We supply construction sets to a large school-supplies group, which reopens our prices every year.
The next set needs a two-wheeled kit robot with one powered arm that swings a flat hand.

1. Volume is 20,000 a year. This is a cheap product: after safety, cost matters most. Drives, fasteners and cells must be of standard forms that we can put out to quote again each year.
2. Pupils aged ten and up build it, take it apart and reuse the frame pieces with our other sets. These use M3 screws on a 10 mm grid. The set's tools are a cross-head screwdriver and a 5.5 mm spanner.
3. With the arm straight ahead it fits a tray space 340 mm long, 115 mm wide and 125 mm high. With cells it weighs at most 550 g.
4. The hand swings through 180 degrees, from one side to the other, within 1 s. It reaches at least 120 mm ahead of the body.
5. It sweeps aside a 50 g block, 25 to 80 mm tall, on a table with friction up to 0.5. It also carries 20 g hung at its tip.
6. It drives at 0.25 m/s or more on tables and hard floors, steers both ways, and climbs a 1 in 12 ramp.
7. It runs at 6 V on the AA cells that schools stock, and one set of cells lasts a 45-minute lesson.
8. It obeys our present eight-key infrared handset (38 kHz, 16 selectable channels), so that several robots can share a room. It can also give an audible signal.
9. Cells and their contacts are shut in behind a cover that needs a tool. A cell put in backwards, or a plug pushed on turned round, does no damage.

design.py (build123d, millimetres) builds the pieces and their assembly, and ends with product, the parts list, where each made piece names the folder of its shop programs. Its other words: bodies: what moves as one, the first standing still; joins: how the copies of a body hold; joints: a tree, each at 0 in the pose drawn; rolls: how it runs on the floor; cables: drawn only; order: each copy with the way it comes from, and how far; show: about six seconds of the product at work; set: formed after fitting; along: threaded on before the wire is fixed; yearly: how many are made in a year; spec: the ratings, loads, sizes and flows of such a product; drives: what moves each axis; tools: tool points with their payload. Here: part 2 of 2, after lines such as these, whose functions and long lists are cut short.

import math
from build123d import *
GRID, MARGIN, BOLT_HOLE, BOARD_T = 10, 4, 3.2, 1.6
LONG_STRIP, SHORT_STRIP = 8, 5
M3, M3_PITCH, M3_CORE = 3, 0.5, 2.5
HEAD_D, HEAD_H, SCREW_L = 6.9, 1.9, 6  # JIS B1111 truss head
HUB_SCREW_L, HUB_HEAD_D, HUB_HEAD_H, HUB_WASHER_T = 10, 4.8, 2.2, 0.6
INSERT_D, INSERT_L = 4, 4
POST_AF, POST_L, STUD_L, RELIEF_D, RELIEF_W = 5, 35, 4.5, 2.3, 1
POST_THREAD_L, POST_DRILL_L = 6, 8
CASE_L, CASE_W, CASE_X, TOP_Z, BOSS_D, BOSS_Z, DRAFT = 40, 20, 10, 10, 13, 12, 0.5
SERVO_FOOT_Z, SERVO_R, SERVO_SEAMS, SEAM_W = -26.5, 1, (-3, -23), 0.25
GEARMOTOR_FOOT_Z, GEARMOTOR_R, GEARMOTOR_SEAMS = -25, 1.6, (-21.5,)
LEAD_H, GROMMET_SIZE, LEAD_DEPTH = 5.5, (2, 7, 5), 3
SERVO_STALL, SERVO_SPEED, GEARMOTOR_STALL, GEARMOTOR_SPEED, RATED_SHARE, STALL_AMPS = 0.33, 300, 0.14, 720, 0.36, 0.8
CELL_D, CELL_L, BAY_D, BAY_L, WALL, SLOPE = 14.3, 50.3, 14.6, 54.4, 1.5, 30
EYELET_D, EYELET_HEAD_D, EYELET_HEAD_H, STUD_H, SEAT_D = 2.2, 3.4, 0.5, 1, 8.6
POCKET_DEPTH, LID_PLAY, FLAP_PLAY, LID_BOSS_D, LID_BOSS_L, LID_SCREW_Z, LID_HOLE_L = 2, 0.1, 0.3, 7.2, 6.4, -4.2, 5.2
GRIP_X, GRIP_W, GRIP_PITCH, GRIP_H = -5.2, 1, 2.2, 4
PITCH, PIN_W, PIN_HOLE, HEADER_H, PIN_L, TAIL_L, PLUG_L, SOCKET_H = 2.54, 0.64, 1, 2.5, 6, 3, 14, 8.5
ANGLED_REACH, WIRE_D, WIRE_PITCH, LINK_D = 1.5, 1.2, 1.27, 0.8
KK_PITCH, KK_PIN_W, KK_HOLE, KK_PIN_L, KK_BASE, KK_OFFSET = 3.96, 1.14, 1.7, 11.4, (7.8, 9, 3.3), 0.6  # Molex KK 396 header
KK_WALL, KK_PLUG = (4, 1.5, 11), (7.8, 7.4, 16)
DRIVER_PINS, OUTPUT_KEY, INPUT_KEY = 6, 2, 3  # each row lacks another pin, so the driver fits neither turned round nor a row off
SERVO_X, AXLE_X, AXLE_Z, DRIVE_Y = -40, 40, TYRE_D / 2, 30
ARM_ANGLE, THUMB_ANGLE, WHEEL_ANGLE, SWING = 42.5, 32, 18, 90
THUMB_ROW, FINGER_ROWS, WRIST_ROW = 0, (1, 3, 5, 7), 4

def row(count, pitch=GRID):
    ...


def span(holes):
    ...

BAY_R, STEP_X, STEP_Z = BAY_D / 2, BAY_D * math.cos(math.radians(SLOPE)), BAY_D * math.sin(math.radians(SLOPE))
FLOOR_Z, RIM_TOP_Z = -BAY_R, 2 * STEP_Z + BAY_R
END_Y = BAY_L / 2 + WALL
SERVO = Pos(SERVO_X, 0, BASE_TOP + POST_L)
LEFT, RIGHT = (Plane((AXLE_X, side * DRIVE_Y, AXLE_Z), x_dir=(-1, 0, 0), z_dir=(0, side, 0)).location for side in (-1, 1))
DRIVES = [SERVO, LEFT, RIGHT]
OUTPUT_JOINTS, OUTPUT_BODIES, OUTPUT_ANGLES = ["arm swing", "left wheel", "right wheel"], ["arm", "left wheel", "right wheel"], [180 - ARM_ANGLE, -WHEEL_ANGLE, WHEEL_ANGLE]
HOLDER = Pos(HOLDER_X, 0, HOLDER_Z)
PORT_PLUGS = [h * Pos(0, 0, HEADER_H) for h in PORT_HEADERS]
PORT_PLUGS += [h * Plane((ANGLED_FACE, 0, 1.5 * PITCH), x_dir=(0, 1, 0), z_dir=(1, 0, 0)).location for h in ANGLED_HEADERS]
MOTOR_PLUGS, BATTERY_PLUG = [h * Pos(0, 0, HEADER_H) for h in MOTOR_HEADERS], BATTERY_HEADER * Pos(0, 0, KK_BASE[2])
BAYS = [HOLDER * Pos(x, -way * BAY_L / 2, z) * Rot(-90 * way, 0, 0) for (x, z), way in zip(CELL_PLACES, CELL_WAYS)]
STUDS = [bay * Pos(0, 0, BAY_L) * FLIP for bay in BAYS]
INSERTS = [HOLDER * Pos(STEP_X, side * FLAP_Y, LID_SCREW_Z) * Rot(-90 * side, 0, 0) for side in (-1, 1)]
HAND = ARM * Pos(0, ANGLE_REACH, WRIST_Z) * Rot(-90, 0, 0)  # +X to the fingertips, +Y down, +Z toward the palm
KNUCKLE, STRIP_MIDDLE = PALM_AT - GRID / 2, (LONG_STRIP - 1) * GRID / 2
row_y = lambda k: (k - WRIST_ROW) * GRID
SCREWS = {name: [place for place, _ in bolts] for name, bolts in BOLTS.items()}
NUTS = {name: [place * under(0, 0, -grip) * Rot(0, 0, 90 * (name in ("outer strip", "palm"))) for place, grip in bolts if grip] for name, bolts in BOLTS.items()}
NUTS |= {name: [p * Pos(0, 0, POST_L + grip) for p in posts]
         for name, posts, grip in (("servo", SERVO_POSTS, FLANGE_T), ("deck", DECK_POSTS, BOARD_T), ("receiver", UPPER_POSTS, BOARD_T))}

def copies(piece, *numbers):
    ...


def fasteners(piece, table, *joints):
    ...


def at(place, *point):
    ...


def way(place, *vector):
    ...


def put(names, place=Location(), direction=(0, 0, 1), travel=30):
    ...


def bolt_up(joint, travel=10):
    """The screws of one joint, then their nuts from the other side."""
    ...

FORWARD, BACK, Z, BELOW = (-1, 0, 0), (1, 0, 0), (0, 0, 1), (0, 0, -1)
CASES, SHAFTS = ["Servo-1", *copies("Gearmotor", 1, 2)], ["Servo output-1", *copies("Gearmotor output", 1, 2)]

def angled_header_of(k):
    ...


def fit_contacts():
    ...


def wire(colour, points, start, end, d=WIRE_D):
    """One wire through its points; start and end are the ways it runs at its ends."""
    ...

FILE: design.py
def lead(colours, head, route, foot, end, tails=((), (), ())):
    """Wires side by side, up out of a plug. Head and foot are places, each with the step from wire to wire; between them the ribbon twists evenly."""
    path, side, frames = [Vector(p) for p in (head[-1][0], *route, foot[0][0])], Vector(head[-1][1]), []
    square_to = lambda vector, ahead: (vector - ahead * vector.dot(ahead)).normalized()
    for a, b, c in zip(path, path[1:], path[2:]):
        ahead = (c - a).normalized()
        side = square_to(side, ahead)
        frames.append((b, ahead, side))
    twist = side.get_signed_angle(square_to(Vector(foot[0][1]), ahead), ahead) / len(frames)
    middle = [(place, side.rotate(Axis((0, 0, 0), ahead), k * twist)) for k, (place, ahead, side) in enumerate(frames, 1)]
    return [wire(colour, [*(Vector(place) + Vector(step) * offset for place, step in head + middle + foot), *tail], Z, end)
            for colour, offset, tail in zip(colours, row(len(colours), WIRE_PITCH), tails)]


def from_plug(plug, length=PLUG_L, pitch=PITCH):
    return [(at(plug, 0, 0, length + z), way(plug, pitch / WIRE_PITCH, 0, 0)) for z in (-2.5, 1)]


def into_case(drive, foot_z, sign):
    mouth = CASE_X - CASE_L / 2 - GROMMET_SIZE[0]
    return [(at(drive, mouth + x, 0, foot_z + LEAD_H), way(drive, 0, sign, 0)) for x in (-0.3, LEAD_DEPTH)]


def in_pocket(side, *points):
    return [at(HOLDER, x, side * (END_Y + POCKET_DEPTH / 2), z) for x, z in points]


SIGNAL_LEAD, POWER_LEAD = ("yellow", "red", "black"), ("red", "black")
TAIL_Z = -WALL - EYELET_HEAD_H
MINUS, PLUS = ([Vector(at(place, 0, 0, TAIL_Z)) for place in places] for places in (BAYS, STUDS))
# From port 1 under the receiver, down the servo's right side and round between its front posts
SERVO_ROUTE = [(50, -9.5, 74), (58, -8, 79.5), (60, -0.5, 77), (51, 3, 72), (36, 8, 68), (10, 17, 62), (-11, 23, 54.5),
               (-26, 21, 47.5), (-33, 17, 35), (-35, 15, 21), (-41, 5, 14.5)]
SERVO_LOOP = [((x, 0, z), (0, -1, 0)) for x, z in ((-51, 14.6), (-56.8, 19.3))]
RECEIVER_ROUTE, BUZZER_ROUTE = [(44.5, -9, 78), (37, -17, 89), (25, -23.5, 90)], [(49, -4, 76), (52, -1, 85), (45, 4.5, 90.5)]
# Over the deck's front edge, back between the two gearmotors, and in at their rear ends
LEFT_ROUTE = [(43, -22, 72.5), (33, -12, 75), (15, -1, 62), (1, 7, 53.5), (-6, 15, 55), (-10, 24, 59.5), (-15, 32.5, 57.5),
              (-16, 33, 47), (-9, 23, 32), (0, 9.5, 25), (12, -1.5, 24)]
RIGHT_ROUTE = [(47.3, 10.3, 80), (42, 14, 88), (28, 22, 82.5), (15, 34, 77), (5, 41.5, 66), (-3, 38, 54), (-3, 30, 44.5),
               (-0.5, 19, 39), (2, 8, 35), (12, 2.2, 32)]
ALLEYS = [[((x, side * y, AXLE_Z), Z) for x, y in ((AXLE_X, 2.2), (52.5, 2.2), (56.5, 6.3))] for side in (-1, 1)]
# Down behind the deck, along the holder's lid and through the comb, where the two wires part for their eyelets
BATTERY_ROUTE = [(51, 15, 75), (59, 4, 71), (62.5, -6.5, 62), (63, -6, 49), (63, 4, 43), (63, 16, 44), (63, 25, 47.5)]
THROUGH_COMB = [(place, (-GRIP_PITCH / WIRE_PITCH, 0, 0)) for place in in_pocket(1, (GRIP_X, RIM_TOP_Z + WALL + 1), (GRIP_X, RIM_TOP_Z - GRIP_H - 0.5))]
BATTERY_TAILS = [[*in_pocket(1, (-2, 9), (STEP_X, 2.5)), PLUS[-1]], [*in_pocket(1, (-5.5, 6)), MINUS[0]]]
LINK_ROUTES = [[], [], in_pocket(-1, (STEP_X + 2, STEP_Z + 3.5))]
CABLES = [
    *lead(SIGNAL_LEAD, from_plug(PORT_PLUGS[0]), SERVO_ROUTE, SERVO_LOOP + into_case(SERVO, SERVO_FOOT_Z, -1), BACK),
    *lead(SIGNAL_LEAD, from_plug(PORT_PLUGS[1]), RECEIVER_ROUTE, from_plug(PORT_PLUGS[3])[::-1], FORWARD),
    *lead(SIGNAL_LEAD, from_plug(PORT_PLUGS[2]), BUZZER_ROUTE, from_plug(PORT_PLUGS[4])[::-1], FORWARD),
    *lead(POWER_LEAD, from_plug(MOTOR_PLUGS[0]), LEFT_ROUTE, ALLEYS[0] + into_case(LEFT, GEARMOTOR_FOOT_Z, -1), FORWARD),
    *lead(POWER_LEAD, from_plug(MOTOR_PLUGS[1]), RIGHT_ROUTE, ALLEYS[1] + into_case(RIGHT, GEARMOTOR_FOOT_Z, 1), FORWARD),
    *lead(POWER_LEAD, from_plug(BATTERY_PLUG, KK_PLUG[2], KK_PITCH), BATTERY_ROUTE, THROUGH_COMB, BACK, BATTERY_TAILS),
    # The three links that put the cells in series
    *[wire("grey", [plus, *route, minus], Vector((*route, minus)[0]) - plus, minus - Vector((plus, *route)[-1]), LINK_D)
      for plus, route, minus in zip(PLUS, LINK_ROUTES, MINUS[1:])],
]

made = lambda name, material, finish: {"folder": name.lower().replace(" ", "_"), "material": material, "finish": finish}
male = lambda length, pitch: [{"male": True, "d": M3, "pitch": pitch, "from": [0, 0, 0], "to": [0, 0, -length]}]
connector = lambda name, grams: {"bought": name, "material": "PBT-GF30", "finish": "black plastic", "grams": grams}
SERVO_NAME = f"standard hobby servo {CASE_L} x {CASE_W}, {2 * SWING} deg, 4.8 to 6 V, {SERVO_SPEED // 6} rpm, {SERVO_STALL} N m and {STALL_AMPS} A at stall, with lead"
GEARMOTOR_NAME = f"DC gearmotor in a {CASE_L} x {CASE_W} servo case, 88:1, 6 V, {GEARMOTOR_SPEED // 6} rpm, {GEARMOTOR_STALL} N m and {STALL_AMPS} A at stall, with lead"
ANGLED_NAME = "angled pin header 2x3, 2.54 mm, 3 A"
PLUGS = {"Port": 3, "Motor": 2, "Battery": 1}
KEYED_ROWS = {"Driver": OUTPUT_KEY, "Driver input": INPUT_KEY}
HEADERS = [f"{kind} header-{n}" for kind, count in PLUGS.items() for n in range(1, count + 1)] + [f"{kind} socket-1" for kind in KEYED_ROWS]
ARM_JOINTS = ("horn", "inner strip", "outer strip", "palm")
FINGERTIP = at(HAND, KNUCKLE + span(LONG_STRIP) - MARGIN, row_y(FINGER_ROWS[1]), BOARD_T / 2)

product = {
    "name": "Kit robot with a swinging hand",
    "yearly": 20000,
    "pieces": {
        **{name: made(name, "FR4", "black plastic")
           for name in ("Base plate", "Long strip", "Short strip", "Palm", "Controller board", "Driver board", "Receiver board", "Buzzer board")},
        "Arm bracket": made("Arm bracket", "steel DC01", "nickel"),
        "Motor bracket": made("Motor bracket", "steel DC01", "black paint"),
        "Post": made("Post", "brass C360", "nickel") | {"threads": [
            {"male": True, "d": M3, "pitch": M3_PITCH, "from": [0, 0, POST_L + RELIEF_W], "to": [0, 0, POST_L + STUD_L]},
            {"male": False, "d": M3, "pitch": M3_PITCH, "from": [0, 0, 0], "to": [0, 0, POST_THREAD_L]}]},
        "Horn": made("Horn", "PA6", "black plastic"),
        "Wheel": made("Wheel", "ABS", "white plastic"),
        "Tyre": made("Tyre", "rubber NR", "black rubber"),
        **{name: made(name, "ABS", "black plastic") for name in ("Cell holder", "Cell lid")},
        "Screw": {"bought": "truss head screw JIS B1111 M3x6", "material": "cold-heading steel C10C", "finish": "nickel", "threads": male(SCREW_L, M3_PITCH)},
        "Hub screw": {"bought": f"washer head thread-forming screw {M3}x{HUB_SCREW_L}", "material": "cold-heading steel C10C", "finish": "nickel", "threads": male(HUB_SCREW_L, -1)},
        "Nut": {"bought": "ISO4032 M3", "material": "cold-heading steel C10C", "finish": "nickel"},
        "Dome nut": {"bought": "DIN1587 M3", "material": "cold-heading steel C10C", "finish": "nickel"},
        "Insert": {"bought": f"INSERT M{M3}x{INSERT_L}"},
        "Servo": {"bought": SERVO_NAME, "material": "ABS", "finish": "black plastic", "grams": 36},
        "Servo output": {"bought": SERVO_NAME, "material": "PA6", "finish": "black plastic", "grams": 2},
        "Gearmotor": {"bought": GEARMOTOR_NAME, "material": "ABS", "finish": "black plastic", "grams": 33},
        "Gearmotor output": {"bought": GEARMOTOR_NAME, "material": "PA6", "finish": "black plastic", "grams": 2},
        "Bridge chip": connector("motor driver ZXBM5210-S, SO-8, 3 to 18 V, 1.5 A peak, with current and thermal cut-out", 0.08),
        "Channel switch": connector("DIP switch, 4 ways, 25 mA", 0.6),
        "Infrared eye": connector("infrared receiver TSOP34138, 38 kHz, 5 V", 0.4),
        "Port header": connector("pin header 1x3, 2.54 mm, 3 A", 0.2),
        "Motor header": connector("pin header 1x2, 2.54 mm, 3 A", 0.15),
        "Battery header": connector("polarised header Molex KK 396 26-60-4020, 1x2, 3.96 mm, 7 A", 0.7) | {"finish": "white plastic"},
        "Angled header": connector(ANGLED_NAME, 0.25),
        **{name: {"bought": ANGLED_NAME, "material": "brass C260", "finish": "nickel", "grams": 0.05} for name in ("Angled pin", "Short angled pin")},
        **{f"{kind} header": connector(f"pin header 1x{DRIVER_PINS}, 2.54 mm, 3 A, keyed: pin {key} left out", 0.4) for kind, key in KEYED_ROWS.items()},
        **{f"{kind} socket": connector(f"socket strip 1x{DRIVER_PINS}, 2.54 mm, 3 A, keyed: hole {key} plugged", 0.6) for kind, key in KEYED_ROWS.items()},
        "Port plug": connector("crimp plug 1x3, 2.54 mm, 3 A", 0.6),
        "Motor plug": connector("crimp plug 1x2, 2.54 mm, 3 A", 0.4),
        "Battery plug": connector("polarised crimp plug Molex KK 396, 1x2, 3.96 mm, 5 A", 0.9) | {"finish": "white plastic"},
        "Cell": {"bought": "CELL AA", "grams": 23},
        "Cell spring": {"bought": "battery contact, conical spring on an eyelet", "material": "spring steel", "finish": "nickel", "grams": 0.3, "set": True},
        "Cell stud": {"bought": "battery contact, eyelet stud", "material": "brass C260", "finish": "nickel", "grams": 0.2, "set": True},
    },
    "bodies": {
        "frame": ["Base plate-1"],
        "arm": [SHAFTS[0], "Horn-1", "Hub screw-1", "Short strip-1", "Palm-1", *copies("Long strip", *range(1, 7)),
                *copies("Arm bracket", 1, 2), *fasteners("Screw", SCREWS, *ARM_JOINTS), *fasteners("Nut", NUTS, *ARM_JOINTS)],
        **{OUTPUT_BODIES[k]: [SHAFTS[k], f"Hub screw-{k + 1}", f"Wheel-{k}", f"Tyre-{k}"] for k in (1, 2)},
    },
    "joins": [
        *[[f"{kind} plug-{n}", f"{kind} header-{n}", "press"] for kind, count in PLUGS.items() for n in range(1, count + 1)],
        *[[f"Tyre-{n}", f"Wheel-{n}", "press"] for n in (1, 2)],
        *[[header_copy, "Controller board-1", "solder"] for header_copy in HEADERS],
        *[[f"{kind} header-1", other, how] for kind in KEYED_ROWS for other, how in (("Driver board-1", "solder"), (f"{kind} socket-1", "press"))],
        *[[f"Bridge chip-{n}", "Driver board-1", "solder"] for n in (1, 2)],
        ["Infrared eye-1", "Receiver board-1", "solder"], ["Channel switch-1", "Receiver board-1", "solder"],
        *[[pin, board, "solder"] for k, board in enumerate(("Receiver board-1", "Buzzer board-1")) for pin in angled_header_of(k)[1:]],
        *[[f"Angled pin-{3 * k + n}", f"Port plug-{4 + k}", "press"] for k in (0, 1) for n in (1, 2, 3)],
        *[[f"{piece}-{n}", "Cell holder-1", "stake"] for n in (1, 2, 3, 4) for piece in ("Cell spring", "Cell stud")],
        *[[f"Insert-{n}", "Cell holder-1", "press"] for n in (1, 2)],
    ],
    "joints": [
        {"name": "arm swing", "type": "hinge", "on": "frame", "moves": "arm", "at": at(SERVO, 0, 0, TOP_Z), "axis": [0, 0, 1],
         "range": [ARM_ANGLE - SWING, ARM_ANGLE + SWING]},
        *[{"name": OUTPUT_JOINTS[k], "type": "hinge", "on": "frame", "moves": OUTPUT_BODIES[k], "at": at(DRIVES[k], 0, 0, TOP_Z), "axis": [0, -1, 0]} for k in (1, 2)],
    ],
    "drives": [
        {"joint": joint, "by": [case, shaft], "rated": round(RATED_SHARE * stall, 3), "peak": stall, "speed": speed, "brake": False}
        for joint, case, shaft, (stall, speed) in zip(OUTPUT_JOINTS, CASES, SHAFTS, [(SERVO_STALL, SERVO_SPEED)] + 2 * [(GEARMOTOR_STALL, GEARMOTOR_SPEED)])
    ],
    "tools": [{"on": "Long strip-4", "at": FINGERTIP, "payload_kg": 0.02}],
    # It steers by its wheels' speeds, and the dome nut slides on the floor as its third foot.
    "rolls": {"along": [-1, 0, 0], "wheels": [["left wheel", "Tyre-1"], ["right wheel", "Tyre-2"]]},
    # Rails: four AA cells give 6 V, 2.7 A at most, through the battery lead and its polarised plug to the controller's resettable fuse,
    #   which holds 1.5 A for long and trips from 3 A, and its two back-to-back MOSFETs, which the slide switch turns on.
    #   6 V, 0.8 A: port 1 and the servo's lead to the servo, which has its own amplifier and potentiometer.
    #   6 V, 2 x 0.8 A: the keyed sockets to the driver board's two bridge chips, and back to the motor headers; one red and black lead to each gearmotor.
    #     Each of the three drives has a resettable fuse that holds its rated 0.3 A and trips on a stall that lasts.
    #   6 V, 0.1 A, behind a fourth such fuse: port 2 and its lead to the receiver, which has its own regulator; port 3 and its lead to the buzzer.
    #   5 V, 20 mA, from the controller's regulator: its chip and lamp.
    #   The switch cuts every rail. The bridges brake by shorting the motors; there is no holding brake, and the wheels have no encoders.
    "cables": CABLES,
    "order": [
        {"group": "holder", "steps": [{"put": ["Cell holder-1"]}, *[put(f"Insert-{n}", place, travel=6) for n, place in enumerate(INSERTS, 1)], *fit_contacts(),
                                      put(fasteners("Nut", NUTS, "holder"), travel=12)]},
        {"group": "controller", "steps": [
            {"put": ["Controller board-1"]}, put([name for name in HEADERS if name != "Port header-2"]),
            put("Port header-2"), put(copies("Post", 9, 10)), *bolt_up("upper posts")]},
        {"group": "driver", "steps": [{"put": ["Driver board-1"]}, put(copies("Bridge chip", 1, 2)), put([f"{kind} header-1" for kind in KEYED_ROWS], direction=BELOW)]},
        {"group": "buzzer", "steps": [{"put": ["Buzzer board-1"]}, put(angled_header_of(1))]},
        {"group": "receiver", "steps": [
            {"put": ["Receiver board-1"]}, put(angled_header_of(0)), put(["Infrared eye-1", "Channel switch-1"]), put("@buzzer"), *bolt_up("buzzer")]},
        {"group": "hand", "steps": [{"put": ["Palm-1"]}, put(["Short strip-1", *copies("Long strip", 2, 3, 4, 5, 6)], HAND, BELOW), *bolt_up("palm")]},
        {"group": "arm", "steps": [
            {"put": ["Horn-1"]}, put("Long strip-1"), *bolt_up("horn"), put(copies("Arm bracket", 1, 2)), *bolt_up("inner strip"),
            put("@hand", HAND), *bolt_up("outer strip")]},
        *[{"group": OUTPUT_BODIES[k], "steps": [{"put": [f"Wheel-{k}"]}, put(f"Tyre-{k}", DRIVES[k], travel=15)]} for k in (1, 2)],
        {"put": ["Base plate-1"]}, *bolt_up("skid"), put("Dome nut-1", direction=BELOW, travel=6),
        put(copies("Motor bracket", 1, 2)), *bolt_up("feet"),
        put([CASES[1], SHAFTS[1]], travel=40), *bolt_up("left"), put([CASES[2], SHAFTS[2]], travel=40), *bolt_up("right"),
        put("@holder", direction=BACK), put(fasteners("Screw", SCREWS, "holder"), direction=BELOW, travel=10),
        put(copies("Post", *range(1, 9)), travel=45), *bolt_up("posts"),
        put([CASES[0], SHAFTS[0]], travel=40), *bolt_up("servo"), put("@controller"), *bolt_up("deck"), put("@driver"),
        put([*copies("Port plug", 1, 3), *copies("Motor plug", 1, 2), "Battery plug-1"], travel=15), put("Port plug-2", travel=18),
        put("@receiver"), *bolt_up("receiver"), put(copies("Port plug", 4, 5), direction=BACK, travel=10),
        put("@arm", travel=8), put("Hub screw-1", travel=12),
        *[step for k in (1, 2) for step in (put(f"@{OUTPUT_BODIES[k]}", DRIVES[k], travel=10), put(f"Hub screw-{k + 1}", DRIVES[k], travel=20))],
        *[put(f"Cell-{n}", travel=35) for n in (1, 4, 2, 3)], put("Cell lid-1", travel=35), *bolt_up("lid left"), *bolt_up("lid right"),
    ],
    "show": [
        {"move": {"roll": 120, "arm swing": -25}, "seconds": 1.5},
        {"light": True, "seconds": 0.3},
        {"move": {"arm swing": 110}, "seconds": 0.7},
        {"move": {"arm swing": -25}, "seconds": 0.9},
        {"move": {"arm swing": 110}, "seconds": 0.7},
        {"move": {"roll": 0, "arm swing": 0}, "seconds": 1.8},
    ],
    "spec": {"grams": 480, "volts": 6},
}
